**Background**

Pattern makers, stage-set workshops and stone carvers need a large three-axis CNC gantry router for foam, wood and dry stone. Their own machines are plain, and one person with hand tools does the upkeep.

**Goals**

- Travel of 2,000 x 3,000 x 410 mm with one 3 kW spindle, for cutters of 12 mm shank and up to 1 kg.
- Clear a block 350 mm high with the cutter standing out 40 mm.
- Carry work of 1,000 kg. Pieces 2.1 m wide are loaded from the front on a low truck, so the table may be at most 350 mm high.
- Travel at 20 m/min lengthwise and across, and 5 m/min vertically.
- Withstand 400 N of sideways cutting force, with the cutter giving way by less than 0.5 mm.

**Constraints**

- Sixty machines a year. Factory cost about €15,000, without the control cabinet.
- Floor space 3.3 x 4.3 m; machine mass below 2,000 kg.
- Customers' clamps use M12 bolts and DIN 508 nuts for 14 mm slots to DIN 650.
- The supply is 380 V three-phase at 16 A. The control cabinet stands apart, and its leads must unplug.
- Dust must be kept off the guides and drives.
- If power fails, the spindle must not sink. A stop button must be in reach at the loading end and at the gantry.
- A failed drive must come out without lifting off the gantry.
- The maker is a small machine builder that saws, welds, turns, mills, cuts and folds sheet, and prints. Regional suppliers offer castings, mouldings, forgings, extrusions, large-machine work, heat treatment and coatings.

**Design reasoning**

**Reaching over a tall block**

The work weighs up to a tonne, so I leave it still and move the tool. A moving table 3.4 m long needs at least 6.4 m of floor, against 4.3 m allowed. A travelling gantry needs its stroke, its own feet and its folded covers: 212 + 296 + 3,060 + 192 = 3,760 mm of bed. The 3,060 includes 30 mm of overrun at each end.

The next choice is the height of the long rails. At table level, the middle of the cross beam would stand about 675 mm above them. If I put the rails on side walls, it stands 370 mm above their seats. The bending of a leg grows with the cube of its length, so the low rails would cost (675/370)³, about six times the bending. I take the high walls, 580 mm up, and leave the front open. The table top lies at 288.5 mm, and the entrance is about 2,330 mm wide between the end covers.

The beam is a 120 x 280 mm tube with 8 mm walls. With 400 N pushing lengthwise at mid-span, it bends FL³/48EI = 400 x 2,486³ / (48 x 210,000 x 15.6 million) = 0.04 mm. At the lowest tool position the force acts 647 mm below the beam's middle. The twist adds about 0.03 mm at the collet.

The slide gives most. It hangs far below its guide blocks, so I leave its 48 mm plate solid except where rails, blocks, screw and nut need room. I estimate 0.25 mm at the collet and 0.3 mm at a cutter 40 mm out. That still has to be measured.

**Three racks and one screw**

A screw 3.3 m long is the first idea for the long axis. A 40 mm screw of 20 mm lead must turn at 1,000 rpm for 20 m/min, but starts to whip near 470 rpm. Racks have no such limit. I put one on each wall, because a single drive would let the far foot lag, and one on the beam.

The pinion has 24 teeth at 5 mm pitch, so it moves 120 mm a turn. With the motor directly on it, 5.6 N m gives 2π x 5.6 / 0.12 = 293 N, less than the cut needs. A 3:1 toothed belt brings the movement down to 40 mm a motor turn. At 20 m/min the motor then runs at 500 rpm and gives 2.8 N m, or 440 N; I count on 400 N after losses, and on 800 N at low speed. When the tool is 1,000 mm off centre, the nearer rack takes 400 x 2,286/2,573 = 355 N of a lengthwise cut; the beam's one motor takes all 400 N of a crosswise one. At full travel speed that leaves little or nothing for friction, so heavy cuts must run slower.

The gantry with its head is about 335 kg. The two wall motors slow it at 800/335 = 2.4 m/s², so it stops from full speed in 23 mm, inside the 30 mm between switch and buffer. That is with the head at mid-beam. Near a wall, the nearer motor has more to slow, and that distance has yet to be worked out.

The cost aim decides the drives. I use steppers without encoders rather than servos, and one belt reducer made in our own shop, three times over, rather than bought gearheads. Each reducer swings on a shoulder screw, and a spring presses its pinion into the rack. The spring is squeezed 5 mm at about 102 N/mm, which makes 57 N m about the pivot. The teeth push back with at most 41 N m, so the mesh stays closed.

The vertical axis has a 25 mm ball screw of 10 mm lead. At 5 m/min it turns at 500 rpm, and 2.5 N m lifts about 1,400 N. A screw this free would run back under the weight, so its motor has a 4 N m spring brake. That holds 2π x 4 / 0.01 = 2,500 N against 317 N of slide, spindle and cutter. An angular-contact pair locates the screw at the top; below, it floats in a plain bore, so that heat can lengthen it.

The long axes run on 25 mm profile rails and the slide on 20 mm rails, with twelve blocks in all. A lengthwise cut at the lowest tool position loads each lower block on the beam by 400 x (662 + 90) / 180 / 2 = 836 N, which is light for this size.

**Welded first, straight afterwards**

A cast bed with 15 mm walls would weigh about three times as much as 5 mm tube and pass the 2,000 kg limit on its own; sixty a year would also have to pay for its pattern. I weld the bed from sawn S235 tube. Seat bars are set level on it and stitch-welded. The bed is then relieved of stress, and all its rail, rack and table seats are milled in one holding on a supplier's portal mill. The seats start at least 3.5 mm too high to allow for distortion. The sheets and stop pads go on afterwards, so the cutter can run out. The beam is made in the same way.

A 1,000 kg stone 350 mm thick is about 1.03 m square and rests on at least two of the nine cross members. Each takes 5 kN and sags about 0.6 mm between side beam and spine, at a stress of about 26 N/mm² against a yield of 235. Without the spine it would sag about 8 mm, so the spine and its legs stay.

A solid aluminium table 29 mm thick would weigh 2.30 x 3.37 x 0.029 x 2,700 = 607 kg. I use hollow 6063 extrusions instead, at about 230 kg. Sixty machines take some 2,400 m of profile a year, enough to carry three dies. Each joint between strips is a DIN 650 slot, with its fixing screws sunk in the floor.

The main parts of the head are milled from 6061. The carriage plate and the risers for the vertical rails are one piece, so the rail seats and their shoulders are cut in one holding. Covers are 1.5 mm sheet, laser-cut and folded, which needs no press tools.

**Dust, leads and spanners**

Bellows cover the wall rails and racks and the front of the beam. A folded sheet apron hangs 80 mm below the slide, because the lowest 75 mm of the vertical rails and screw would otherwise show when the slide is up. It costs as much reach beside tall work: with a cutter 40 mm out, the apron touches the work's top at 107 mm of depth, where the bare slide would touch at 187 mm. The spindle is a bought water-cooled unit; an air-cooled one would blow dust about. A drag chain on the left wall, another behind the beam and one hose to the spindle carry the leads and water. The cabinet's leads plug in at a box on the left wall, with the water couplings below it. One hand oiler feeds all twelve blocks, the pinions and the ball nut.

Assembly starts with the wall rails and racks, then the feet. The beam is dowelled to the right foot only; the left foot finds its place on its own rail. The wall drives follow with their covers and bellows, then carriage, slide with its apron, spindle and the other covers, and the table strips last.

To remove a wall drive, the fitter unscrews the bellows from the foot, takes off the foot cover and beam cap (on the left, the junction box behind the foot as well), unplugs the motor, undoes the spring and pivot screws, eases the pinion 4 mm out of the rack, lifts the reducer 51 mm and draws it out sideways. The beam's ends are cut back 15 degrees below, because a square end would stop the motor from rising.

**What the machine meets**

- Travel: met, 2,000 x 3,000 x 410 mm between switches, with the 3 kW spindle and a 12 mm collet.
- Block height: met. The collet rises 438 mm above the table, which leaves 398 mm under a 40 mm cutter.
- Loading: met for entrance width, and for table height if the levelling screws lift the bed by no more than 60 mm. The 1,000 kg is met by calculation.
- Speeds: met by calculation.
- Stiffness: to be tested. Beam and slide together use about 0.4 of the 0.5 mm, before blocks, feet, belts and motors. Their give must be calculated first; if it passes 0.1 mm, the slide needs a thicker plate.
- Floor space: met, 2,904 x 3,826 mm.
- Mass: about 1,800 kg, to be weighed.
- Clamps: met, with a 14 mm throat over a room of 23 x 10 mm.
- Supply: met. About 4.5 kW draws some 7 to 10 A, depending on the power factor.
- Unplugging: met, with one connector for all the cabinet's leads.
- Dust: missed in part. The beam's rack lies open on top with its teeth to the rear. The beam's bellows must reach back over the rack, and their room under the hood and in the beam caps has to be worked out. Under each foot, a gap of about 53 mm on the outside also leaves the wall's rail and rack open; it needs a skirt.
- Holding without power: met by the brake.
- Stop buttons: met, one on the left wall at the front and one behind the beam's right end.
- Drive removal: met. The wall drives come out sideways, the other two upward once the hood is off. The slide must be propped before the vertical motor is removed, because its brake goes with it.
- Cost: not costed. Steppers, shared reducers, welded tube and folded sheet serve it, but the parts list must be priced against the €15,000 before release.

One more weak spot stays open. Without encoders, a lost step goes unnoticed until the next homing. Either the motors get encoders or the buyer agrees to do without; that has yet to be decided.

Another is mended only in part. The long axes have no brakes, so if a stop button cut the power at once at full speed, the gantry could coast into its buffers, and crush someone on the way. The stop buttons therefore also tell the controller to brake all three axes, and the safety relay cuts the motors' 70 V and lets the vertical brake close only 0.3 s later; the gantry's braking takes 0.333 / 2.4 = 0.14 s. The spindle loses its power at once and runs down unbraked; its inverter must stay on long enough to brake it. If the supply itself fails at full speed, the gantry still coasts. To prevent that, the 70 V and 24 V supplies must store enough energy for the braking, which they aren't specified to do yet.

The model that follows doesn't have the cover over the beam's rack or the feet's skirts yet. This holds up its release, because the brief insists on it.

design.py (build123d, millimetres) builds the pieces and their assembly, and ends with product, the parts list, where each made piece names the folder of its shop programs. Its other words: bodies: what moves as one, the first standing still; joins: how the copies of a body hold; joints: a tree, each at 0 in the pose drawn; stops: copies that meet at the end of a range; couples: gears, screws, belts and cables; springs: their two ends; cables: drawn only; order: each copy with the way it comes from, and how far; show: about six seconds of the product at work; slings: cloth or cord fast to two bodies; carries: the load of its use; yearly: how many are made in a year; spec: the ratings, loads, sizes and flows of such a product; drives: what moves each axis; tools: tool points with their payload; unit: two parts of one bought reducer or screw. Part 1 of 5:

FILE: design.py
"""High-wall gantry router: 2000 x 3000 x 410 of travel, one 3 kW spindle."""
import math
from functools import cache

from build123d import *


# Bed and beam are welded up first. Their seat bars are then clamped to a levelled straightedge, packed to the tubes and stitch-welded.
# Each weldment is stress-relieved, and its seats are milled on the portal in one holding; the bed's sheets go on after that.
SEAT_STOCK, SKIM = 3.5, 0.5  # stock on the seats; on their reference edges and on the feet

# ---------------------------------------------------------------- bed: sizes from the floor, the centre line and the front face
BED_W, BED_L = 2660, 3760
POST, POST_PITCH = 160, 1200
TUBE_WALL, TUBE_R = 5, 6
SOLE_T = 20  # tapped M20 for the levellers of the site
FRAME_Z, BAY_Z, DECK_Z, WALL_Z, LINER_Z = 105, 205, 265, 580, 715
OUTER_X = BED_W / 2
WALL_X, INNER_X = OUTER_X - POST / 2, OUTER_X - POST
BAY_TOP, BAY_L = WALL_Z - POST, POST_PITCH - POST
POST_Y = [POST / 2 + POST_PITCH * i for i in range(4)]
BAY_Y = [y + POST_PITCH / 2 for y in POST_Y[:3]]
LEG_D = 80
SPINE_W = 100
CROSS_W, CROSS_H, CROSS_L, CROSS_PITCH, CROSS_WALL, CROSS_R = 120, 50, 2460, 415, 6, 9
CROSS_Y = [POST + CROSS_W / 2 + CROSS_PITCH * i for i in range(9)]
SHEET, COVER_T, PLATE_T = 2, 1.5, 5
EDGE_BREAK = 0.3  # the chamfer on cut edges that a hand or a cable meets
PANEL_INSET, PANEL_FLANGE = 12, 15
LIP_W, LIP_H, LIP_WALL, LIP_R = 30, 15, 1.5, 2.5
REAR_SHEET_Y, REAR_FLANGE = 3732, 30
POST_CAP_Y, POST_CAP_Z, POST_CAP_BEVEL = (-33, -8, 68), (404, 717), 20
POST_CAP_STEP = (25, 545, 582)
POST_CAP_SCREWS, POST_CAP_INNER_SCREW = [(58, 460), (58, 537)], (50, 655)

# table: T-slots DIN 650 size 14 (throat 14, room 23 x 10, depth 23), for M12 bolts and DIN 508 nuts
SLOT_PITCH, THROAT, SLOT_W, SLOT_ROOM, SLOT_DEPTH, SLOT_FLOOR = 215, 14, 23, 10, 23, 6
TABLE_SEAT, TABLE_SEAT_L = (30, 8 - SEAT_STOCK), 2330
TABLE_Y, TABLE_L, TABLE_Z, TABLE_T = 215, 3370, BAY_Z + CROSS_H + TABLE_SEAT[1], SLOT_FLOOR + SLOT_DEPTH
SLOT_TOP, DECK_STRIP_W = SLOT_FLOOR + SLOT_ROOM, 50
SLOT_X = [SLOT_PITCH * i for i in range(-5, 6)]
EDGE_STRIP_W, EDGE_FLANGE = 92, (60, 82)  # the right strip ends in a flange
TABLE_SCREW_X = [*SLOT_X, SLOT_X[-1] + sum(EDGE_FLANGE) / 2]
TABLE_SCREW_OFFSET = 30  # behind each cross member's middle
TABLE_SCREW_Y = [y + TABLE_SCREW_OFFSET for y in CROSS_Y]
STRIP_TOE, STRIP_LAP, STRIP_PLAY = 3, 5, 0.4
STRIP_SKIN, STRIP_WEB, STRIP_CELL = 5, 3, 37

# ---------------------------------------------------------------- bought units, to their catalogue sizes
HG25 = dict(w=23, h=22, hole=7, sink=(11, 9), block=(48, 84, 40), steel=58, under=5.5, bolts=(35, 35), thread=(6, 8))
HG20 = dict(w=20, h=17.5, hole=6, sink=(9.5, 8.5), block=(44, 77.5, 30), steel=50.5, under=4.6, bolts=(32, 36), thread=(5, 6))
RAIL_PITCH, GUIDE_PLAY = 60, 0.04
MODULE, PINION_TEETH, TOOTH_PITCH, BACKLASH = 1.5, 24, 5, 0.02
HELIX = math.acos(MODULE * math.pi / TOOTH_PITCH)
PRESSURE = math.atan(math.tan(math.radians(20)) / math.cos(HELIX))
PINION_R, PINION_W, PINION_BORE = PINION_TEETH * TOOTH_PITCH / (2 * math.pi), 21, 15
RACK, RACK_SCREW_PITCH, RACK_SCREW_X, RACK_SINK = 19, 125, -9.5, 7
PINION_LIFT = 1.5  # of the pinion's underside over the rack's seat
MOTOR, MOTOR_L, MOTOR_FLANGE, MOTOR_BOLTS, MOTOR_PILOT = 86, 114, 10, 69.6, 73  # NEMA 34
MOTOR_SHAFT, MOTOR_SHAFT_L, MOTOR_PLUG, BRAKE_L = 14, 37, (-55, 0, 60), 38
BELT_PITCH, BELT_W, BELT_BACK, BELT_CORD, PULLEY_TEETH = 5, 20, 1.7, 0.57, (20, 60)  # HTD 400-5M
SMALL_R, BIG_R = (n * BELT_PITCH / (2 * math.pi) - BELT_CORD for n in PULLEY_TEETH)
BELT_CENTRES = 94.65
B6003, B7004 = (17, 22.8, 35, 10), (20, 27, 42, 12)  # bore, inner ring, outside, width
SEAT_6003 = (B6003[2] - 0.02, B6003[3])  # N7
KEY, KEY_L, KEY_DEPTH = 5, 16, 3  # DIN 6885
SCREW_D, LEAD, NUT_D, NUT_L, NUT_FLANGE, NUT_FLATS, NUT_BOLTS = 25, 10, 40, 73, (62, 12), 48, 51  # SFU2510, DIN 69051
SPINDLE_D, SPINDLE_L, NOSE_L = 100, 250, 29
SPINDLE_PORTS, SPINDLE_PORT_H = [(0, 18), (-22, -14), (22, -14)], 28
SWITCH_L = 68
BUFFERS = {"Y": (40, 30, 8, 20), "X": (20, 20, 6, 10), "Z": (25, 20, 6, 10)}  # diameter, height, stud, stud's length
GLANDS = {12: (6.5, 15, 22), 16: (8, 19, 25), 20: (12, 24, 28)}  # thread: bore, flats, height
MANIFOLD, OIL_PITCH, OIL_UNIT_L, OIL_PORT_L = (36, 14, 26), 14, 16, 12  # a manifold is one pitch wider for each metering unit
CHAIN_W, CHAIN_H, CHAIN_R, CHAIN_LINK, CHAIN_TONGUE = 93, 35, 75, 40, 30
CHAIN_DROP, CHAIN_LEAD = 2 * CHAIN_R + CHAIN_H, 2 * CHAIN_LINK
BOX_SIZE, BOX_BOSS = (160, 90, 55), 10
TERMINAL_SIZE, TERMINAL_WALL = (160, 160, 86), 4
PLEAT, FRAME_T = 21, 2
EARTH_WASHER, LUG_T, LUG_MOUTH = (5.3, 10, 0.6), 0.8, (9, 0, 10)
CLINCH_HOLE, SHIM = 5.4, (17, 22, 0.3)
THRUST_WASHER, PIVOT_BUSH, BUSH_SUNK = (10.2, 20, 1.5), (10, 12, 15), 0.5
CLEAR = {3: 3.4, 4: 4.5, 5: 5.5, 6: 6.6, 8: 9, 10: 11}
SINK = {5: (9.5, 5.5), 6: (11, 7)}
INSIDE_R = 10.5  # of milled inside corners
COARSE = {3: 0.5, 4: 0.7, 5: 0.8, 6: 1, 8: 1.25, 10: 1.5, 20: 2.5}

# ---------------------------------------------------------------- Y ways
RAIL_SEAT, RACK_SEAT = (25 - SKIM, 13.5), (14, 28 - SEAT_STOCK)
Y_RAIL_X, Y_RAIL_Y, Y_RAIL_L = 1243, 1890, 3390
Y_RACK_X, Y_RACK_Y, Y_RACK_L = 1286.5, 1942, 3125
OVERRUN = {"Y": 30, "X": 15, "Z": 10}  # from where a switch trips to its buffer
Y_HOME, Y_TRAVEL = -80, 3000  # at home the cutter stands ahead of the table's front edge; each end leaves room for a shut bellows
Y_RANGE = (Y_HOME - OVERRUN["Y"], Y_HOME + Y_TRAVEL + OVERRUN["Y"])
Y_STOP, Y_STOP_SCREWS, Y_BUFFER_H = (45, 75, 12), (32, 60), 55  # a length of equal angle: width, leg, wall
STOP_PAD, STRIKER = (45, 75, 12), (40, 15, 18)
DOG, Y_DOG_X = (20, 60, 8), 1312
Y_BELLOWS_X, Y_BELLOWS_W, Y_BELLOWS_Z, Y_PLEAT, Y_PLEATS = 1259, 122, (590, 697), 26, 75
STIFFENER_T, STIFFENER_INSET, STIFFENER_OPENING, STIFFENER_FOOT = 0.5, 1, (66, 81), 4
Y_FRAME_SCREW, EAR_SCREWS, EAR_END = (40, 52), (1335, 1365), 1377
Y_CHAIN_X, Y_CHAIN_END, Y_CHAIN_UPPER, Y_CHAIN_LOWER = -1396, 20, 80, 2840
Y_TRAY_Y, Y_TRAY_W, TRAY_H = (240, 3340), 120, 45
Y_TRAY_L = (Y_TRAY_Y[1] - Y_TRAY_Y[0]) / 2
TERMINAL_Y, TERMINAL_EARTH, SOCKET_H = 3575, (-20, 45), 44
WATER_Y, WATER_Z, WATER_PLATE_H = 3620, 360, 60  # the water joints lie below the terminal box
STOP_BUTTON_AT, STOP_BUTTON_BOLTS, STOP_FLANGE, STOP_BRACKET_LAP = (120, 640), 82, (96, 68), 50

# ---------------------------------------------------------------- gantry: sizes from the beam's middle plane and the Y blocks' tops
GANTRY = Vector(0, 520, WALL_Z + RAIL_SEAT[1] + HG25["block"][2])
FOOT_X, FOOT_Y, FOOT_H = (1204, 1452), (-198, 98), 185
FOOT_KNEE, FOOT_SLOPE_Y = 113, -108
BASE_T, FOOT_WALL_T, RIB_T, FOOT_TOP_T, PAD_T = 15 - SKIM, 12, 10, 15 - SKIM, 15 - SEAT_STOCK
BASE_Y = (FOOT_Y[0] + COVER_T, FOOT_Y[1] - COVER_T)
FOOT_TOP_X, PAD_X, PAD_Y = 1345, (1218, 1345), 88
Y_BLOCK_Y, Y_SWITCH_Y = (-150, 50), (-170, -125)
BASE_SCREW_Z = 7.5
FOOT_COVER_SCREWS = (1425,)  # at the rear
SLOPE_SCREW_X, SLOPE_SCREW_PITCH = 1286, 95
STAY = (2 * (SLOPE_SCREW_X - FOOT_X[0] - FOOT_WALL_T), 16, 8)
BEAM_BOLTS, BEAM_DOWELS = [(x, y) for x in (1243, 1330) for y in (-75, 75)], [(1283, -75), (1283, 75)]
DOWEL, DOWEL_TIGHT, DOWEL_FREE = (8, 24), 7.98, 8.02
FOOT_WAY, RIB_WAY, WAY_D = (1295, 0), (1295, 90), 30  # cable ways
FOOT_MANIFOLD, FOOT_OIL_X, OIL_WAY_D = (-35, 100), 1231, 13
BEAM_L, BEAM_D, BEAM_Z, BEAM_WALL, BEAM_R = 2760, 120, (190, 470), 8, 10
BEAM_RAKE = 15  # the ends are cut back below, so that the Y drives lift out past them
FOOT_TOP_Z = BEAM_Z[0] - PAD_T - FOOT_TOP_T
BEAM_END_T, TRUNK_D = 6, 40
TRUNK_IN, TRUNK_OUT, SWITCH_WAY, BEAM_EARTHS = (-1280, 260), (780, 334), (-1170, 250), [(-1300, 330), (700, 400)]
BEAM_CAP_X, BEAM_CAP_Y, BEAM_CAP_Z, BEAM_CAP_BEVEL = (1325, 1450), (-137, BEAM_D / 2 + COVER_T), (186, 518), 25
BEAM_CAP_SCREWS = [(1340, 257), (1340, 447), (1385, 447)]
CAP_FRONT_SCREWS = [(1334, 199), (1383, 199)]
BEAM_BUTTON_AT = (1250, 380)
GUTTER_L, GUTTER_Y, GUTTER_LIP = 2790, (BEAM_CAP_Y[0] + COVER_T, -28), 210
GUTTER_SCREWS = [(380 * i, -40) for i in range(-3, 4)]
TRAY_SLOT_L = 8.5  # one round hole places each tray on the beam, and its other screws stand in slots
X_BELLOWS_Y, X_BELLOWS_Z, X_PLEATS = (-132, -50), (193, 514), 64
BULKHEAD_X = BEAM_CAP_X[0] + 16
X_FRAME_SCREWS = [(-117, 305), (-117, 475)]
X_FRAME_EDGE, X_FRAME_EDGE_Z = 14, (230, 500)  # the head's frames stand out ahead of the folds, so that a driver reaches their screws
X_HEAD_SCREWS = [(X_BELLOWS_Y[0] - X_FRAME_EDGE / 2, z) for _, z in X_FRAME_SCREWS]
X_RAIL_SEAT, X_RACK_SEAT = (25 - SKIM, 15 - SEAT_STOCK), (14, 15 - SEAT_STOCK)
X_RAIL_Z, X_RAIL_L, X_RACK_L, X_PINION_Y = (255, 435), 2320, 2125, 50
X_HALF, STOP_BAR, X_STOP_Z, X_STOP_H, X_SWITCH = 1000 + OVERRUN["X"], (30, 20), 330, 45, (99, -25)
X_CHAIN_Y, X_CHAIN_END, X_CHAIN_UPPER, X_CHAIN_LOWER = 114, -66, 400, 1280
X_TRAY_X, X_TRAY_W = (-1220, 640), 106
X_TRAY_SCREWS = [X_TRAY_X[0] + 30 + 360 * i for i in range(6)]
BRACKET_X, BRACKET_Z, BRACKET_D, BRACKET_T = (-1340, -1050), (110, 131), 100, 3  # raised to pass 25 over the liner's lip and the post cap, for fingers
BRACKET_SCREWS, BOX_AT = [(1240, 124), (1320, 124)], (-1135, 150)

# ---------------------------------------------------------------- belt reducer: sizes from the pinion's axis and the housing's underside
HOUSING_X, HOUSING_W, HOUSING_H, HOUSING_FLOOR, LID_T = (-57, 141), 114, 40, 12, 12
BELT_ROOM, BELT_Z, SHOULDER_T, SHOULDER_D = (52, 24), 16, 2, 30
EAR_Y, EAR_R, PIVOT_D, EAR_SINK = 70, 13, 10, (23, THRUST_WASHER[2] + 0.05)  # 0.05 of play under the screws' heads
FLOAT_D, SWING = 12.5, 0.5  # the second ear's hole, and the degrees that it lets the pinion back off
TENSION, NUT_SLOT = 4, (10.3, 7.5)  # the motor slides in slots to tension the belt
PINION_WAY, DRIVER_WAY = 54, 11
GUARD_X, GUARD_W, GUARD_ROOM, GUARD_H, GUARD_SCREWS = (-14.5, 34), 60, (46, 3), {"Y": 42, "X": 35}, [(27.5, -23.5), (27.5, 23.5)]
LID_SCREWS = [(x, s * y) for x, y in ((-46, 46), (85, 49.5)) for s in (-1, 1)]
LID_DOWEL, LID_DOWELS, LID_DOWEL_TIGHT, LID_DOWEL_FREE = (6, 20), [(45, -49), (45, 49)], 5.98, 6.02
GUARD_OIL = (-9, -8)  # a tube in this hole drips onto the teeth
PINION_Z, COLLAR_D, KEY_Z, GRUB_Z = -42, 21, (-31.5, 26), 43.5
SHAFT_Z, SHAFT_PLAY = (PINION_Z + 0.5, HOUSING_H + B6003[3] - 0.5), 0.02
SPRING_X, SPRING_Z, SPRING_Y, SPRING_D, SPRING_WIRE, SPRING_L, SPRING_FREE, SPRING_COILS = 112, 20, 37, 16, 3.2, 32, 37, 5
ABUTMENT, ABUTMENT_Y, ABUTMENT_BOLTS = (56, 25, 35), 74, 40

# ---------------------------------------------------------------- head: sizes from the carriage plate's centre line, back and lower end
HEAD = GANTRY + Vector(-240, -BEAM_D / 2 - X_RAIL_SEAT[1] - HG25["block"][2], 225)
BEAM_IN_HEAD = GANTRY - HEAD
X_RANGE = (-X_HALF - HEAD.X, X_HALF - HEAD.X)
HEAD_W, CARRIAGE_T, CARRIAGE_H, RISER = 254, 20, 625, 40
RISER_X, SHOULDER_H = 81, 3  # the rails lie against a shoulder on each riser
HORN_L, HORN_T = 60, 18  # the risers run on below the plate, behind the slide and ahead of the bellows tray
X_BLOCK_X, Z_RAIL_X = 83, 96
Z_RAIL_SCREWS = [30 - HORN_L + RAIL_PITCH * i for i in range(11)]
Z_RAIL_MIDDLE = (CARRIAGE_H - HORN_L) / 2
SCREW_Y, Z_TRAVEL = -46, (-230, 180)
Z_RANGE = (Z_TRAVEL[0] - OVERRUN["Z"], Z_TRAVEL[1] + OVERRUN["Z"])
SHELF_T = 15
SHELF_Z = BEAM_Z[1] + X_RACK_SEAT[1] + PINION_LIFT - PINION_Z - SHELF_T + BEAM_IN_HEAD.Z
SHELF_NOTCH, SHELF_WAY, SHELF_OIL_WAY, SHELF_SCREWS = (84, 178), (34, 10), (-34, 10), (-112, -60, -20, 20, 60, 112)
REDUCER_Y = X_PINION_Y + BEAM_IN_HEAD.Y
ARM_X, ARM_Y, ARM_T, ARM_SCREWS = (-106, -36), (150, 265), 8, [(-48, 160), (-48, 180)]
X_CHAIN_TOP = SHELF_Z - ARM_T - BEAM_IN_HEAD.Z
LUG, LUG_BOLTS = (70, 35, 30), 22
FOOT_PLATE_T, FOOT_PLATE_TONGUE, FOOT_PLATE_BACK = 12, (14, 28, -71), (60, -15)
FOOT_PLATE_SCREWS = [(x, HORN_T / 2 - CARRIAGE_T - RISER) for x in (-94, 94)]
Z_BUFFER, BUFFER_POST = (45, -47), (25, 25, 40)
SUPPORT_W, SUPPORT_Y, SUPPORT_Z, SUPPORT_BOLTS = 116, -72, (500, 530), 90
RETAINER, RETAINER_BOLTS, THRUST_PROUD = (76, 50, 5), (60, 34), 0.5  # the retainer bears on the outer rings alone
MOTOR_PLATE_T, MOTOR_PLATE_Y = 15, -89
MOTOR_PLATE_SCREWS = [(s * x, y) for x, y in ((60, -CARRIAGE_T / 2), (Z_RAIL_X, -CARRIAGE_T - RISER / 2)) for s in (-1, 1)]
MOTOR_Z = CARRIAGE_H + MOTOR_PLATE_T
COUPLING, COUPLING_Z, SCREW_TOP = (40, 66), 560, 588
COUPLING_SCREWS = [(13, -7, z) for z in (9, COUPLING[1] - 9)]
CIRCLIP, SCREW_END = (16.2, 21, 1), -14  # DIN 471
SCREW_SHOULDER = 21  # the lower bearing sits between this shoulder and the circlip
PILLARS, PILLAR_L = [(-115, -15), (115, -15)], 120
Z_SWITCH_X, HEAD_BOARD, HEAD_EARTH, HEAD_MANIFOLD = 67, (-30, 0, 575), (110, 0, 480), (-70, 0, 420)
HOOD_W, HOOD_Y, HOOD_Z, WINDOW_W = 280, (-113, -55), (223, MOTOR_Z + PILLAR_L + 2 * COVER_T), 248
HOOD_LAP, HOOD_REAR, HOOD_SKIRT, HOOD_CORNER = 20, 230, 293, 76
HOOD_SCREWS, HOOD_GLAND = (-100, 60), (-72, 2)
OILER_AT, OILER_BOLTS, OILER_OUTLETS = (-75, 520), 70, [(-16, 40), (-16, 20)]
HOOD_OIL_WAY, HOOD_OIL_D = (OILER_AT[0] + OILER_OUTLETS[1][0], HOOD_REAR, 610), 11
Z_BELLOWS_W, Z_BELLOWS_Y, Z_PLEATS = 244, (-110, -90), 12
Z_FRAME_SCREW_X, Z_FRAME_SCREW_Y, Z_HANGER_Y = 75, -96, -78
GLAND_D, GLAND_H, HOSE_D = 32, 22, 28

# ---------------------------------------------------------------- slide: sizes from its centre line, front face and lower end
SLIDE_T, SLIDE_H, SLIDE_D, CHEEK = 20, 570, 48, 8
SLIDE = HEAD + Vector(0, -CARRIAGE_T - RISER - HG20["block"][2] - SLIDE_T, -165)
HEAD_IN_SLIDE = HEAD - SLIDE
Z_BLOCK_Z = (395, 527)
SLIDE_WEB, SCREW_GROOVE, RAIL_GROOVE, RAIL_FLOOR, BLOCK_POCKET = 36, 60, (78, 109), 30, (73, 330)  # the back is cut away only where something runs
Z_DOG_Z, Z_DOG_L, SLIDE_EARTH = 545, 30, (45, 0, 190)
NUT_Y, NUT_Z, NUT_WING, NUT_NECK = SCREW_Y + HEAD_IN_SLIDE.Y, (405, 445), (116, 40), 68
NUT_STRIKER = (33, 10)  # one wing stands higher, and meets the upper buffer
NUT_HOUSING_SCREWS = [(x, z) for x in (-50, 50) for z in (NUT_Z[0] + 9, NUT_Z[1] - 9)]
SPINDLE_Y, SPINDLE_Z = -72, -118
SPINDLE_COVER_W, SPINDLE_COVER_Y, SPINDLE_COVER_Z, SPINDLE_COVER_BEVEL = 176, (-138, -117), (5, 295), 24
SPINDLE_COVER_SCREWS, SPINDLE_GLAND_Y = [(-18, 30), (-18, 70)], -52
CLAMP_Z, CLAMP_R, CLAMP_D, CLAMP_SLIT = (10, 90), 61, 95, 3
CLAMP_BOLTS, PINCH_BOLTS = [(x, z) for x in (-45, 45) for z in (25, 75)], [(73, 30), (73, 70)]
MANIFOLD_Z, OIL_HOLES = 552, [(-79, 460), (79, 460)]
APRON_Z, APRON_BACK, APRON_EAR, APRON_SCREWS = (-80, 3, 25), 46, (92, 120), [(-106, 13), (106, 13)]  # its ears pass beside the spindle's cover

# ---------------------------------------------------------------- sensor board
BOARD, BOARD_HOLES = (80, 50, 1.6), (70, 40)
TRUNK_PLUG, BRAKE_PLUG, SWITCH_PLUGS, PLUG_H = (-14, -17), (20, -17), [(-21 + 14 * i, 17) for i in range(4)], 8

RIGHT, LEFT, REAR, FRONT, UP, DOWN = (1, 0, 0), (-1, 0, 0), (0, 1, 0), (0, -1, 0), (0, 0, 1), (0, 0, -1)
SIDES, CUT = (1, -1), Mode.SUBTRACT
STANDING, HANGING = (Align.CENTER, Align.CENTER, Align.MIN), (Align.CENTER, Align.CENTER, Align.MAX)


# ================================================================ features
def span(size, middle=0):
    return middle - size / 2, middle + size / 2


def corners(width, depth, x=0, y=0):
    return [(a, b) for a in span(width, x) for b in span(depth, y)]


def row(length, pitch):
    """Places at a pitch, centred on a length."""
    count = int((length - 25) // pitch) + 1
    return [(i - (count - 1) / 2) * pitch for i in range(count)]


def facing(out, points):
    """Places on a face, with z pointing out of it."""
    return [Plane(origin=p, z_dir=out).location for p in points]


def block(x, y, z, mode=Mode.ADD):
    with Locations((min(x), min(y), min(z))):
        Box(*(max(s) - min(s) for s in (x, y, z)), align=Align.MIN, mode=mode)


def rod(d, z0, z1, at=((0, 0),), mode=Mode.ADD):
    with Locations(*[(x, y, z0) for x, y in at]):
        Cylinder(d / 2, z1 - z0, align=STANDING, mode=mode)


def prism(outline, plane, start, end, mode=Mode.ADD):
    with BuildSketch(plane.offset(start)) as sketch:
        Polygon(*outline, align=None)
    extrude(sketch.sketch, end - start, dir=plane.z_dir, mode=mode)


def hexagon(flats, z0, z1, mode=Mode.ADD):
    with BuildSketch(Plane.XY.offset(z0)) as sketch:
        RegularPolygon(flats / 2, 6, major_radius=False)
    extrude(sketch.sketch, z1 - z0, mode=mode)


def slab(x, y, z, radius, mode=Mode.ADD):
    """A plate with round corners."""
    with BuildSketch(Plane.XY.offset(z[0])) as sketch:
        with Locations((sum(x) / 2, sum(y) / 2)):
            RectangleRounded(x[1] - x[0], y[1] - y[0], radius)
    extrude(sketch.sketch, z[1] - z[0], mode=mode)


def turned(outline, mode=Mode.ADD):
    """Revolves (diameter, z) corners about z."""
    with BuildSketch(Plane.XZ) as sketch:
        Polygon(*[(d / 2, z) for d, z in outline], align=None)
    revolve(sketch.sketch, Axis.Z, mode=mode)


def tube(plane, width, height, length, wall=TUBE_WALL, radius=TUBE_R):
    """A hollow section, centred on the plane."""
    with BuildSketch(plane) as sketch:
        RectangleRounded(width, height, radius)
        RectangleRounded(width - 2 * wall, height - 2 * wall, radius - wall, mode=CUT)
    extrude(sketch.sketch, length / 2, both=True)


def holes(out, points, d, depth, sink=None):
    """Holes into the face that looks along out; sink is a counterbore's diameter and depth."""
    with Locations(*facing(out, points)):
        Cylinder(d / 2, depth, align=HANGING, mode=CUT)
        if sink:
            Cylinder(sink[0] / 2, sink[1], align=HANGING, mode=CUT)


def slots(out, points, length, width, depth):
    """Slots along x, into the face that looks along out."""
    with BuildSketch(*[Plane(origin=p, x_dir=RIGHT, z_dir=out) for p in points]) as sketch:
        SlotOverall(length, width)
    extrude(sketch.sketch, depth, dir=-Vector(out), mode=CUT)


def blind(out, points, d, depth):
    """Drilled holes that end in the drill's point."""
    holes(out, points, d, depth)
    with Locations(*facing(out, [Vector(p) - Vector(out) * depth for p in points])):
        Cone(0, d / 2, 0.3 * d, align=HANGING, mode=CUT)


def tapped(out, points, d, depth):
    """Blind threads, drilled three pitches deeper."""
    blind(out, points, round(d - COARSE[d], 1), depth + 3 * COARSE[d])
    holes(out, points, d, depth)


def countersunk(points, depth):
    """Seats for M6 ISO 10642, from above."""
    holes(UP, points, CLEAR[6], depth)
    with Locations(*points):
        Cone(CLEAR[6] / 2, 6.72, 3.42, align=HANGING, mode=CUT)


def seat(out, point, d, depth, lead=0.5):
    """A bore with a lead-in."""
    holes(out, [point], d, depth)
    with Locations(*facing(out, [point])):
        Cone(d / 2, d / 2 + lead, lead, align=HANGING, mode=CUT)


def fold(t, *panels):
    """Sheet of thickness t, bent to an inside radius t. A panel is the corners of an outer face; it is bent
    from the first earlier panel that shares an edge with it, and other shared edges are corner seams."""
    panels = [[Vector(p) for p in panel] for panel in panels]
    middle = sum((p for panel in panels for p in panel), Vector()) / sum(map(len, panels))
    inward = []
    for panel in panels:
        normal = sum((a.cross(b) for a, b in zip(panel, panel[1:] + panel[:1])), Vector()).normalized()
        if normal.dot(middle - panel[0]) < 0:
            panel.reverse()
            normal = -normal
        inward.append(normal)
    edges = [list(zip(panel, panel[1:] + panel[:1])) for panel in panels]
    across = [[next((j for j, other in enumerate(edges) if (b, a) in other), None) for a, b in own] for own in edges]
    parent = [min((j for j in near if j is not None and j < i), default=None) for i, near in enumerate(across)]
    flats = []
    for i, own in enumerate(edges):
        lines = []
        for (a, b), j in zip(own, across[i]):
            half = 0 if j is None else math.tan(math.radians(inward[i].get_angle(inward[j]) / 2))
            setback = 0 if j is None else 2 * t * half if parent[i] == j or parent[j] == i else t * half + 0.1
            along = (b - a).normalized()
            lines.append((a + inward[i].cross(along) * setback, along))
        flat = [p + u * ((q - p).cross(v).dot(inward[i]) / u.cross(v).dot(inward[i])) for (p, u), (q, v) in zip(lines[-1:] + lines, lines)]
        flats.append(flat + flat[:1])
        extrude(Face(Wire.make_polygon(flat)), t, dir=inward[i])
    for i, j in list(enumerate(parent))[1:]:
        a, b = flats[j][across[j].index(i):][:2]
        c, d = flats[i][across[i].index(j):][:2]
        along = (b - a).normalized()
        a, b = a + along * max(0, (d - a).dot(along)), b + along * min(0, (c - b).dot(along))
        section = Face(Wire.make_polygon([a, b, b + inward[j] * t, a + inward[j] * t]))
        revolve(section, Axis(a + inward[j] * 2 * t, -along), inward[i].get_angle(inward[j]))


def strip(t, plane, outline, start, end):
    """Sheet bent along an open outline."""
    at = lambda p, depth: plane.from_local_coords((*p, depth))
    fold(t, *[[at(a, start), at(b, start), at(b, end), at(a, end)] for a, b in zip(outline, outline[1:])])


def cut_edges(part, t):
    """The long edges of a sheet's cut faces."""
    rims = [f for f in part.faces().filter_by(GeomType.PLANE) if any(abs(e.length - t) < 0.001 for e in f.edges())]
    return ShapeList(e for f in rims for e in f.edges() if e.length > 15 * t)


def outer_cut_edges(part, t):
    """Those on the outside of a folded cover."""
    middle = part.part.bounding_box().center()
    walls = [f for f in part.faces().filter_by(GeomType.PLANE) if f.area > t * f.outer_wire().length and f.normal_at().dot(f.center() - middle) > 0]
    return [e for e in cut_edges(part, t) if any(e in wall.edges() for wall in walls)]


def break_edges(edges, size):
    """Size 0 leaves the blank as it comes from laser and brake."""
    if size:
        chamfer(edges, size)


def pleats(section, length, count):
    """A concertina along z; section(inset) is the fabric's outline at a crest (0) or in a valley."""
    ribs = [Wire.make_polygon([(*p, length * i / (2 * count)) for p in section(i % 2)]) for i in range(2 * count + 1)]
    add(Solid.make_loft(ribs, ruled=True), clean=False)


def belt_shape(big, small):
    """The outline round two circles on the pinion's and the motor's axis."""
    sin = (big - small) / BELT_CENTRES
    cos = math.sqrt(1 - sin * sin)
    a, b = Vector(big * sin, big * cos), Vector(BELT_CENTRES + small * sin, small * cos)
    with BuildSketch() as sketch:
        with BuildLine():
            ThreePointArc(a, (-big, 0), (a.X, -a.Y))
            Line((a.X, -a.Y), (b.X, -b.Y))
            ThreePointArc((b.X, -b.Y), (BELT_CENTRES + small, 0), b)
            Line(b, a)
        make_face()
    return sketch.sketch


def keyway(bore, z0, z1):
    block((0, bore / 2 + KEY - KEY_DEPTH + 0.3), span(KEY), (z0, z1), CUT)


# hole patterns that two pieces share
Y_BLOCK_BOLTS = [p for y in Y_BLOCK_Y for p in corners(*HG25["bolts"], Y_RAIL_X, y)]
X_BLOCK_BOLTS = [p for z in X_RAIL_Z for s in SIDES for p in corners(*HG25["bolts"], s * X_BLOCK_X, z + BEAM_IN_HEAD.Z)]
Z_BLOCK_BOLTS = [p for s in SIDES for z in Z_BLOCK_Z for p in corners(*HG20["bolts"], s * Z_RAIL_X, z)]
NUT_SCREWS = [(NUT_BOLTS / 2 * math.cos(math.radians(a)), NUT_BOLTS / 2 * math.sin(math.radians(a))) for a in (-45, 0, 45, 135, 180, 225)]
Y_PINION_X = Y_RACK_X + PINION_R
Y_FRAME_X = span(2 * Y_FRAME_SCREW[0], Y_BELLOWS_X)
Y_FRAME_Z = Y_BELLOWS_Z[0] + Y_FRAME_SCREW[1]
Z_SWITCH_Z = [Z_DOG_Z - HEAD_IN_SLIDE.Z + (trip + end) / 2 for trip, end in zip(Z_TRAVEL, Z_RANGE)]
LUG_Z = X_STOP_Z + BEAM_IN_HEAD.Z
Y_TRAY_Z, X_TRAY_Z = GANTRY.Z - CHAIN_DROP, X_CHAIN_TOP - CHAIN_DROP
TONGUE_BOLTS = [(x, 18) for x in (-20, 20)]
Y_ANCHOR = GANTRY.Y + Y_CHAIN_END - Y_CHAIN_UPPER + Y_CHAIN_LOWER
X_ANCHOR = HEAD.X + X_CHAIN_END - X_CHAIN_UPPER + X_CHAIN_LOWER
BOX_FIXINGS, BOX_LID_SCREWS = [(-55, 0), (55, 0)], corners(BOX_SIZE[0] - 12, BOX_SIZE[1] - 12)
BOX_GLANDS = [(-BOX_SIZE[0] / 2, -27 + 18 * i, 38) for i in range(4)]
SOCKET_BOLTS = corners(83, 32)  # Han 10B
WATER_X = span(40, Y_CHAIN_X)
TERMINAL_FIXINGS, TERMINAL_LID_SCREWS = corners(100, 130), corners(TERMINAL_SIZE[0] - 14, TERMINAL_SIZE[1] - 14)
SOCKET_ON_BOX = Plane(origin=(-TERMINAL_SIZE[0] / 2, 0, SOCKET_H), x_dir=REAR, z_dir=LEFT).location
ENTRIES = {core: (size, (TERMINAL_SIZE[0] / 2, 27 * (i // 2 - 2), (26, 62)[i % 2])) for i, (core, size) in enumerate((  # each cable's gland, and its place
    ("wall button", 12), ("spindle", 20), ("left motor", 16), ("X motor", 16), ("right motor", 16), ("Z motor", 16),
    ("gantry signals", 12), ("head signals", 12), ("earth", 12), ("gantry button", 12)))}
OIL_UNITS = {"slide": 2, "head": 5, "foot": 3}
MANIFOLD_BOLTS = {where: span(MANIFOLD[0] + (units - 1) * OIL_PITCH) for where, units in OIL_UNITS.items()}
OIL_UNIT_X = {where: [(i - (units - 1) / 2) * OIL_PITCH for i in range(units)] for where, units in OIL_UNITS.items()}


# ================================================================ bed
def make_post():
    with BuildPart() as part:
        tube(Plane.XY, POST, POST, BAY_TOP - SOLE_T)
    return part.part


def make_middle_leg():
    with BuildPart() as part:
        tube(Plane.XY, POST, LEG_D, FRAME_Z - SOLE_T)
    return part.part


def make_post_sole(depth=POST):
    with BuildPart() as part:
        slab(span(POST), span(depth), (0, SOLE_T), TUBE_R)
        rod(20, 0, SOLE_T, mode=CUT)
    return part.part


def make_leg_sole():
    return make_post_sole(LEG_D)


def make_right_wall_beam(side=1, more=()):
    screws = [(s * (BED_L / 2 - y), z - WALL_Z + POST / 2) for y, z in POST_CAP_SCREWS for s in SIDES]
    with BuildPart() as part:
        tube(Plane.XZ, POST, POST, BED_L)
        holes((side, 0, 0), [(side * POST / 2, *p) for p in [*screws, *more]], 5, TUBE_WALL)
    return part.part


def make_left_wall_beam():
    return make_right_wall_beam(-1, [(TERMINAL_Y - x - BED_L / 2, z) for x, z in [*TERMINAL_FIXINGS, TERMINAL_EARTH]])


def make_end_beam():
    with BuildPart() as part:
        tube(Plane.YZ, POST, DECK_Z - FRAME_Z, 2 * INNER_X)
        holes(DOWN, [(INNER_X / 2, 0, (FRAME_Z - DECK_Z) / 2)], 7, TUBE_WALL)  # vent
    return part.part


def make_side_beam():
    with BuildPart() as part:
        tube(Plane.XZ, POST, BAY_Z - FRAME_Z, BAY_L)
        holes(DOWN, [(0, 0, (FRAME_Z - BAY_Z) / 2)], 7, TUBE_WALL)  # vent
    return part.part


def make_spine():
    with BuildPart() as part:
        tube(Plane.XZ, SPINE_W, BAY_Z - FRAME_Z, BED_L - 2 * POST)
        holes(DOWN, [(0, 0, (FRAME_Z - BAY_Z) / 2)], 7, TUBE_WALL)  # vent
    return part.part


def make_cross_member():
    with BuildPart() as part:
        tube(Plane.YZ, CROSS_W, CROSS_H, CROSS_L, CROSS_WALL, CROSS_R)
        holes(UP, [(x, TABLE_SCREW_OFFSET, CROSS_H / 2) for x in TABLE_SCREW_X], 6, CROSS_WALL)
    return part.part


def make_table_seat():
    """Milled in the same holding as the Y rails' seats, then drilled and tapped together with its cross member."""
    with BuildPart() as part:
        Box(TABLE_SEAT_L, *TABLE_SEAT, align=STANDING)
        rod(6, 0, TABLE_SEAT[1], [(x, 0) for x in TABLE_SCREW_X], CUT)
    return part.part


def make_deck_strip():
    """Carries the front beam's top on to the table's edge."""
    with BuildPart() as part:
        Box(TABLE_SEAT_L, DECK_STRIP_W, DECK_Z - BAY_Z - CROSS_H, align=STANDING)
    return part.part


def make_side_panel():
    with BuildPart() as part:
        high = BAY_TOP - BAY_Z
        strip(SHEET, Plane.XZ, [(-PANEL_FLANGE, 0), (0, 0), (0, high), (-PANEL_FLANGE, high)], *span(BAY_L))
    return part.part


def make_liner(edge=EDGE_BREAK):
    with BuildPart() as part:
        block((-SHEET, 0), span(BED_L), (0, LINER_Z - DECK_Z))
        break_edges(cut_edges(part, SHEET), edge)
        y, z = POST_CAP_INNER_SCREW
        holes(RIGHT, [(0, s * (BED_L / 2 - y), z - DECK_Z) for s in SIDES], CLINCH_HOLE, SHEET)
    return part.part


def make_liner_lip():
    """A tube in place of a folded edge, which would be longer than the brake"""
    with BuildPart() as part:
        tube(Plane.XZ, LIP_W, LIP_H, BED_L - 2 * POST_CAP_Y[2], LIP_WALL, LIP_R)
    return part.part


def make_rear_sheet(edge=EDGE_BREAK):
    with BuildPart() as part:
        high = WALL_Z - DECK_Z
        strip(SHEET, Plane.YZ, [(0, 0), (0, high), (-REAR_FLANGE, high)], SHEET - INNER_X, INNER_X - SHEET)
        break_edges(cut_edges(part, SHEET).filter_by(Axis.X).group_by(Axis.Y)[0], edge)
    return part.part


def make_wall_end():
    """Shuts the wall beam and carries the fixed end of a bellows."""
    with BuildPart() as part:
        block(span(POST - 4), span(PLATE_T), (2, LINER_Z - BAY_TOP - 3))
        holes(REAR, [(x - WALL_X, PLATE_T / 2, Y_FRAME_Z - BAY_TOP) for x in Y_FRAME_X], CLEAR[4], PLATE_T)
        holes(REAR, [(0, PLATE_T / 2, POST / 2)], 7, PLATE_T)  # vent
    return part.part


def make_right_post_cap(edge=EDGE_BREAK):
    x0, x1 = -POST / 2 - SHEET - COVER_T, POST / 2 + COVER_T
    (face, y0, y1), (z0, z1), b = POST_CAP_Y, POST_CAP_Z, POST_CAP_BEVEL
    step, low, high = POST_CAP_STEP
    front = [(x0 + b, face, z0 + b), (x1 - b, face, z0 + b), (x1 - b, face, z1 - b), (x0 + b, face, z1 - b)]
    rim = [(x0, y0, z0), (x1, y0, z0), (x1, y0, z1), (x0, y0, z1)]
    with BuildPart() as part:
        fold(COVER_T, front, *[[front[i - 1], front[i], rim[i], rim[i - 1]] for i in range(4)],
             [rim[1], rim[2], (x1, y1, z1), (x1, y1, z0)],
             [rim[2], rim[3], (x0, y1, z1), (x1, y1, z1)],
             [rim[3], rim[0], (x0, 1, z0), (x0, 1, low), (x0, step, low), (x0, step, high), (x0, y1, high), (x0, y1, z1)])
        break_edges(outer_cut_edges(part, COVER_T), edge)
        holes(RIGHT, [(x1, *p) for p in POST_CAP_SCREWS], CLEAR[5], COVER_T)
        holes(LEFT, [(x0, *POST_CAP_INNER_SCREW)], CLEAR[4], COVER_T)
    return part.part


def make_left_post_cap(edge=EDGE_BREAK):
    return mirror(make_right_post_cap(edge), Plane.YZ)


def table_strip(edge, start=0, flanged=False):
    """A hollow extrusion between two slots' centre lines, at 0 and SLOT_PITCH. Its right side is the slot's floor,
    which is screwed down and laps over the toe of the next strip."""
    throat, room, pitch = THROAT / 2, SLOT_W / 2, SLOT_PITCH
    groove, (end, rim) = room + STRIP_LAP + STRIP_PLAY, EDGE_FLANGE
    left = [(start, TABLE_T), (start, 0)] if start else [
        (throat, TABLE_T), (throat, SLOT_TOP), (room, SLOT_TOP), (room, SLOT_FLOOR + STRIP_PLAY), (groove, SLOT_FLOOR + STRIP_PLAY),
        (groove, STRIP_TOE), (room + STRIP_PLAY, STRIP_TOE), (room + STRIP_PLAY, 0)]
    right = [(rim, 0), (rim, SLOT_FLOOR), (end, SLOT_FLOOR), (end, TABLE_T)] if flanged else [
        (pitch + room, 0), (pitch + room, STRIP_TOE), (pitch + room + STRIP_LAP, STRIP_TOE), (pitch + room + STRIP_LAP, SLOT_FLOOR),
        (pitch - room, SLOT_FLOOR), (pitch - room, SLOT_TOP), (pitch - throat, SLOT_TOP), (pitch - throat, TABLE_T)]
    first, last = (start or room) + STRIP_SKIN, (end if flanged else pitch - room) - STRIP_SKIN
    cells = round((last - first) / STRIP_CELL)
    cell, high = (last - first + STRIP_WEB) / cells, TABLE_T - STRIP_SKIN - STRIP_WEB
    with BuildPart() as part:
        with BuildSketch(mode=Mode.PRIVATE) as voids:
            with Locations(((first + last) / 2, STRIP_WEB + high / 2)), GridLocations(cell, 0, cells, 1):
                Rectangle(cell - STRIP_WEB, high)
            Rectangle(groove + STRIP_SKIN, SLOT_FLOOR + STRIP_SKIN, align=Align.MIN, mode=CUT)
            fillet(voids.vertices(), STRIP_WEB / 2)
        with BuildSketch(Plane.XZ):
            Polygon(*left, *right, align=None)
            add(voids.sketch, mode=CUT)
        extrude(amount=TABLE_L, dir=REAR)
        break_edges(part.edges().filter_by(Axis.X).group_by(Axis.Z)[-1], edge)
        countersunk([((end + rim) / 2 if flanged else pitch, y - TABLE_Y, SLOT_FLOOR) for y in TABLE_SCREW_Y], SLOT_FLOOR)
    return part.part


def make_table_strip(edge=EDGE_BREAK):
    return table_strip(edge)


def make_left_table_strip(edge=EDGE_BREAK):
    return table_strip(edge, start=SLOT_PITCH - EDGE_STRIP_W)


def make_right_table_strip(edge=EDGE_BREAK):
    return table_strip(edge, flanged=True)


def rail_seat(section, length):
    """One side is milled with the top, as the reference edge that the rail is clamped flush to."""
    (width, high), edge = section, HG25["w"] / 2
    with BuildPart() as part:
        block((edge - width, edge), span(length), (0, high))
        holes(UP, [(0, y, high) for y in row(length, RAIL_PITCH)], 6, high)
    return part.part


def rack_seat(section, length):
    with BuildPart() as part:
        block(span(section[0]), span(length), (0, section[1]))
        places = [(0, y, section[1]) for y in row(length, RACK_SCREW_PITCH)]
        if section[1] > 20:
            tapped(UP, places, 6, 12)
        else:
            holes(UP, places, 6, section[1])
    return part.part


def make_y_rail_seat():
    return rail_seat(RAIL_SEAT, Y_RAIL_L)


def make_y_rack_seat():
    return rack_seat(RACK_SEAT, Y_RACK_L)


def make_x_rail_seat():
    return rail_seat(X_RAIL_SEAT, X_RAIL_L)


def make_x_rack_seat():
    return rack_seat(X_RACK_SEAT, X_RACK_L)


def make_y_stop():
    """Screwed on, so that the guide blocks can be run off the rail's end."""
    width, leg, wall = Y_STOP
    with BuildPart() as part:
        prism([(0, 0), (leg, 0), (leg, wall), (wall, wall), (wall, leg), (0, leg)], Plane.YZ, *span(width))
        holes(FRONT, [(0, 0, Y_BUFFER_H)], BUFFERS["Y"][2], wall)
        rod(CLEAR[8], 0, wall, [(0, y) for y in Y_STOP_SCREWS], CUT)
    return part.part


def make_stop_pad():
    """Welded on once the seats are milled, so that the cutter has its run-out."""
    with BuildPart() as part:
        Box(*STOP_PAD, align=(Align.CENTER, Align.MIN, Align.MIN))
        rod(8, 0, STOP_PAD[2], [(0, y) for y in Y_STOP_SCREWS], CUT)
    return part.part


def make_x_stop():
    with BuildPart() as part:
        Box(*STOP_BAR, X_STOP_H, align=STANDING)
    return part.part


def make_switch_dog():
    with BuildPart() as part:
        Box(*DOG, align=STANDING)
    return part.part


def make_y_chain_tray(edge=EDGE_BREAK):
    with BuildPart() as part:
        strip(SHEET, Plane.ZX, [(TRAY_H, 0), (-SHEET, 0), (-SHEET, -Y_TRAY_W), (TRAY_H, -Y_TRAY_W)], 0, Y_TRAY_L)
        break_edges(cut_edges(part, SHEET), edge)
        holes(UP, [(Y_CHAIN_X + OUTER_X + x, Y_ANCHOR + y - Y_TRAY_Y[0] - Y_TRAY_L, 0) for x, y in TONGUE_BOLTS], CLEAR[6], SHEET)
    return part.part


def make_water_plate():
    with BuildPart() as part:
        block((-Y_TRAY_W, 0), (0, PLATE_T), span(WATER_PLATE_H))
        fillet(part.edges().filter_by(Axis.Y).group_by(Axis.X)[0], 10)
        holes(FRONT, [(x + OUTER_X, 0, 0) for x in WATER_X], 12, PLATE_T)
    return part.part


def make_button_bracket():
    with BuildPart() as part:
        slab(span(STOP_FLANGE[0]), (WALL_Z - STOP_BRACKET_LAP - STOP_BUTTON_AT[1], STOP_FLANGE[1] / 2), (-PLATE_T, 0), 6)
        rod(5, -PLATE_T, 0, [(x, 0) for x in span(STOP_BUTTON_BOLTS)], CUT)
    return part.part


# ================================================================ guides and racks
def rail_outline(size, play=0):
    w, h = size["w"] / 2 + play, size["h"]
    half = [(w, 0), (w, 0.3 * h), (w - 3, 0.45 * h), (w - 3, 0.6 * h), (w, 0.75 * h), (w, 0.88 * h), (w - 2.5, h + play)]
    return half + [(-x, z) for x, z in reversed(half)]


def rail(size, length, screws):
    with BuildPart() as part:
        prism(rail_outline(size), Plane.XZ, *span(length))
        holes(UP, [(0, y, size["h"]) for y in screws], size["hole"], size["h"], size["sink"])
    return part.part


def make_y_rail():
    return rail(HG25, Y_RAIL_L, row(Y_RAIL_L, RAIL_PITCH))


def make_x_rail():
    return rail(HG25, X_RAIL_L, row(X_RAIL_L, RAIL_PITCH))


def make_z_rail():
    return rail(HG20, CARRIAGE_H + HORN_L, [z - Z_RAIL_MIDDLE for z in Z_RAIL_SCREWS])


def guide_block(size):
    width, length, height = size["block"]
    with BuildPart() as part:
        block(span(width), span(size["steel"]), (size["under"], height))
        block(span(width - 2), span(length), (size["under"], height - 1.5))  # return caps and wipers
        prism(rail_outline(size, GUIDE_PLAY), Plane.XZ, *span(length), CUT)
        holes(UP, [(*p, height) for p in corners(*size["bolts"])], *size["thread"])
    return part.part


def make_y_block():
    return guide_block(HG25)


def make_x_block():
    return guide_block(HG25)


def make_z_block():
    return guide_block(HG20)


def rack(length):
    """Teeth toward +x, the pitch line on x = 0, a gap at the origin."""
    slope, gap, root = math.tan(PRESSURE), TOOTH_PITCH / 4, -1.25 * MODULE
    lean, count = RACK / 2 * math.tan(HELIX), int(length / 2 / TOOTH_PITCH) + 2
    teeth = [(x, i * TOOTH_PITCH + s * (gap + x * slope) + lean) for i in range(-count, count + 1) for x, s in ((MODULE, -1), (root, -1), (root, 1), (MODULE, 1))]
    outline = [*teeth, (MODULE - RACK, teeth[-1][1]), (MODULE - RACK, teeth[0][1])]
    with BuildPart() as waste:
        with Locations(*[(RACK_SCREW_X, y, RACK / 2) for y in row(length, RACK_SCREW_PITCH)]):
            Cylinder(3.5, RACK, align=HANGING)
            Cylinder(5.5, RACK_SINK, align=HANGING)
        for s in SIDES:
            block(span(4 * RACK), (s * length / 2, s * length), span(2 * RACK))
    with BuildPart() as part:
        add(Solid.extrude(Face(Wire.make_polygon([(*p, -RACK / 2) for p in outline])), (0, -2 * lean, RACK)), clean=False)
        add(waste.part, clean=False, mode=CUT)
    return part.part


def make_y_rack():
    return rack(Y_RACK_L)


def make_x_rack():
    return rack(X_RACK_L)


@cache
def make_y_pinion():
    base, root, tip = PINION_R * math.cos(PRESSURE), PINION_R - 1.25 * MODULE, PINION_R + MODULE
    involute = lambda angle: math.tan(angle) - angle
    half = lambda r: (TOOTH_PITCH / 2 - BACKLASH) / (2 * PINION_R) + involute(PRESSURE) - involute(math.acos(min(1, base / r)))
    radii = [root, base + 0.2, PINION_R - 0.4, PINION_R + 0.5, tip]
    twist = PINION_W * math.tan(HELIX) / PINION_R
    polar = [(r, 2 * math.pi * i / PINION_TEETH + s * half(r) - twist / 2) for i in range(PINION_TEETH) for s in (-1, 1) for r in radii[::-s]]
    sections = [Wire.make_polygon([(r * math.cos(a + twist * k / 3), r * math.sin(a + twist * k / 3), PINION_W * k / 3) for r, a in polar]) for k in range(4)]
    with BuildPart() as part:
        add(Solid.make_loft(sections), clean=False)
        rod(PINION_BORE, 0, PINION_W, mode=CUT)
        keyway(PINION_BORE, 0, PINION_W)
    return part.part


def make_x_pinion():
    return make_y_pinion()

# ================================================================ gantry
def make_right_foot_base():
    with BuildPart() as part:
        block((FOOT_X[0], FOOT_X[1] - COVER_T), BASE_Y, (0, BASE_T))
        rod(CLEAR[6], 0, BASE_T, Y_BLOCK_BOLTS, CUT)
        rod(PINION_WAY, 0, BASE_T, [(Y_PINION_X + 2, 0)], CUT)
        rod(5, 0, BASE_T, [(Y_PINION_X + x, y) for x, y in GUARD_SCREWS], CUT)
        rod(8, 0, BASE_T, [(Y_PINION_X, s * EAR_Y) for s in SIDES], CUT)
        rod(6, 0, BASE_T, corners(ABUTMENT_BOLTS, 2 * ABUTMENT_Y, Y_PINION_X + SPRING_X), CUT)
        rod(6, 0, BASE_T, [(x - Y_CHAIN_X, Y_CHAIN_END + y) for x, y in TONGUE_BOLTS], CUT)
        rod(12, 0, BASE_T, [(Y_DOG_X, y) for y in Y_SWITCH_Y], CUT)
        rod(OIL_WAY_D, 0, BASE_T, [(FOOT_OIL_X, FOOT_MANIFOLD[0])], CUT)
        tapped(FRONT, [(x, BASE_Y[0], BASE_SCREW_Z) for x in EAR_SCREWS], 5, 11)
        tapped(REAR, [(x, BASE_Y[1], BASE_SCREW_Z) for x in EAR_SCREWS + FOOT_COVER_SCREWS], 5, 11)
    return part.part


def make_left_foot_base():
    return mirror(make_right_foot_base(), Plane.YZ)


def make_foot_wall():
    top, knee = FOOT_H - COVER_T - 1, FOOT_KNEE - 2
    with BuildPart() as part:
        prism([(BASE_Y[0], BASE_T), (BASE_Y[1], BASE_T), (BASE_Y[1], FOOT_TOP_Z), (-BASE_Y[1], FOOT_TOP_Z), (-BASE_Y[1], top),
               (FOOT_SLOPE_Y + 1, top), (BASE_Y[0], knee)], Plane.YZ, *span(FOOT_WALL_T))
        holes(RIGHT, [(FOOT_WALL_T / 2, FOOT_MANIFOLD[0] + y, FOOT_MANIFOLD[1]) for y in MANIFOLD_BOLTS["foot"]], 5, FOOT_WALL_T)
    return part.part


def make_foot_striker():
    """Meets the front buffer with the base's edge, as the rib does the rear one."""
    with BuildPart() as part:
        Box(*STRIKER, align=(Align.CENTER, Align.MIN, Align.MIN))
    return part.part


def make_foot_rib():
    with BuildPart() as part:
        block((FOOT_X[0] + FOOT_WALL_T, FOOT_TOP_X), span(RIB_T), (BASE_T, FOOT_TOP_Z))
        holes(REAR, [(RIB_WAY[0], RIB_T / 2, RIB_WAY[1])], WAY_D, RIB_T)
        holes(REAR, [(x, RIB_T / 2, z) for x, z in BRACKET_SCREWS], 5, RIB_T)
    return part.part


def make_foot_top():
    with BuildPart() as part:
        block((FOOT_X[0], FOOT_TOP_X), span(2 * BASE_Y[1]), (0, FOOT_TOP_T))
        rod(10, 0, FOOT_TOP_T, BEAM_BOLTS, CUT)
        rod(DOWEL_TIGHT, 0, FOOT_TOP_T, BEAM_DOWELS, CUT)
        rod(WAY_D, 0, FOOT_TOP_T, [FOOT_WAY], CUT)
        rod(DRIVER_WAY, 0, FOOT_TOP_T, [(x, s * y) for x, y in [*Y_BLOCK_BOLTS[4:], (Y_PINION_X, EAR_Y)] for s in SIDES], CUT)
    return part.part


FOOT_OUTLINE = [(FOOT_Y[0], 0), (FOOT_Y[0], FOOT_KNEE), (FOOT_SLOPE_Y, FOOT_H), (FOOT_Y[1], FOOT_H), (FOOT_Y[1], 0)]
ON_SLOPE = Pos(0, (FOOT_Y[0] + FOOT_SLOPE_Y) / 2, (FOOT_KNEE + FOOT_H) / 2) * Rot(X=math.degrees(math.atan2(FOOT_H - FOOT_KNEE, FOOT_SLOPE_Y - FOOT_Y[0])))


def make_cover_stay():
    with BuildPart() as part:
        Box(*STAY, align=HANGING)
        holes(UP, [(x, 0, 0) for x in span(SLOPE_SCREW_PITCH)], 4, STAY[2])
    return part.part


def make_right_foot_cover():
    with BuildPart() as part:
        strip(COVER_T, Plane.YZ, FOOT_OUTLINE, FOOT_X[0], FOOT_X[1] - COVER_T)
        block((FOOT_X[0], PAD_X[1] + 2), span(2 * PAD_Y + 2), (FOOT_H - COVER_T, FOOT_H), CUT)
        block(span(BUFFERS["Y"][0] + 10, WALL_X), FOOT_Y, span(BUFFERS["Y"][0] + 10, WALL_Z + STOP_PAD[2] + Y_BUFFER_H - GANTRY.Z), CUT)
        holes(FRONT, [(x, FOOT_Y[0], BASE_SCREW_Z) for x in EAR_SCREWS], CLEAR[5], COVER_T)
        holes(REAR, [(x, FOOT_Y[1], BASE_SCREW_Z) for x in EAR_SCREWS + FOOT_COVER_SCREWS], CLEAR[5], COVER_T)
        with Locations(*[Pos(X=x) * ON_SLOPE for x in span(SLOPE_SCREW_PITCH, SLOPE_SCREW_X)]):
            Cylinder(CLEAR[4] / 2, 4 * COVER_T, mode=CUT)
    return part.part


def make_left_foot_cover():
    plain = mirror(make_right_foot_cover(), Plane.YZ)
    with BuildPart() as part:
        add(plain)
        holes(REAR, [(-x, FOOT_Y[1], z) for x, z in BRACKET_SCREWS], CLEAR[5], COVER_T)
    return part.part


def make_foot_cover_side(edge=EDGE_BREAK):
    with BuildPart() as part:
        prism(FOOT_OUTLINE, Plane.YZ, *span(COVER_T))
        fillet(part.edges().filter_by(Axis.X).sort_by(Axis.Z)[2:], 2 * COVER_T)
        break_edges(cut_edges(part, COVER_T), edge)
    return part.part


BEAM_ENDS = [Rot(Z=turn) * Pos(BEAM_L / 2, 0, sum(BEAM_Z) / 2) * Rot(Y=90 + BEAM_RAKE) for turn in (0, 180)]


def make_beam():
    rear = BEAM_D / 2
    with BuildPart() as part:
        tube(Plane.YZ.shift_origin((0, 0, sum(BEAM_Z) / 2)), BEAM_D, BEAM_Z[1] - BEAM_Z[0], 2 * FOOT_X[1], BEAM_WALL, BEAM_R)
        for end in BEAM_ENDS:
            split(bisect_by=Plane(end), keep=Keep.BOTTOM)
        holes(REAR, [(x, rear, z) for x, z in (TRUNK_IN, TRUNK_OUT, SWITCH_WAY)], TRUNK_D, BEAM_WALL)
        holes(REAR, [(s * x, rear, z) for x, z in BEAM_CAP_SCREWS for s in SIDES], 5, BEAM_WALL)
        holes(REAR, [(x, rear, X_TRAY_Z + TRAY_H) for x in X_TRAY_SCREWS] + [(x, rear, z) for x, z in BEAM_EARTHS], 5, BEAM_WALL)
        holes(REAR, [(x, rear, BEAM_BUTTON_AT[1]) for x in span(STOP_BUTTON_BOLTS, BEAM_BUTTON_AT[0])], 5, BEAM_WALL)
        holes(DOWN, [(s * FOOT_WAY[0], FOOT_WAY[1], BEAM_Z[0]) for s in SIDES], TRUNK_D, BEAM_WALL)
        holes(DOWN, [(*p, BEAM_Z[0]) for p in GUTTER_SCREWS], 5, BEAM_WALL)
    return part.part


def make_beam_pad():
    with BuildPart() as part:
        slab(PAD_X, span(2 * PAD_Y), (0, PAD_T), 4)
        rod(CLEAR[10], 0, PAD_T, BEAM_BOLTS, CUT)
        rod(DOWEL_FREE, 0, PAD_T, BEAM_DOWELS, CUT)
        rod(TRUNK_D, 0, PAD_T, [FOOT_WAY], CUT)
        rod(DRIVER_WAY, 0, PAD_T, [(Y_PINION_X, s * EAR_Y) for s in SIDES], CUT)
    return part.part


def make_beam_diaphragm():
    with BuildPart() as part:
        slab(span(BEAM_Z[1] - BEAM_Z[0] - 10), span(BEAM_D - 10), span(BEAM_END_T), 5)
        rod(70, *span(BEAM_END_T), mode=CUT)  # hand hole for the cables
    return part.part


def make_bellows_bulkhead():
    with BuildPart() as part:
        block(span(PLATE_T), (X_BELLOWS_Y[0], -BEAM_D / 2), X_BELLOWS_Z)
        holes(RIGHT, [(PLATE_T / 2, *p) for p in X_FRAME_SCREWS], CLEAR[4], PLATE_T)
    return part.part
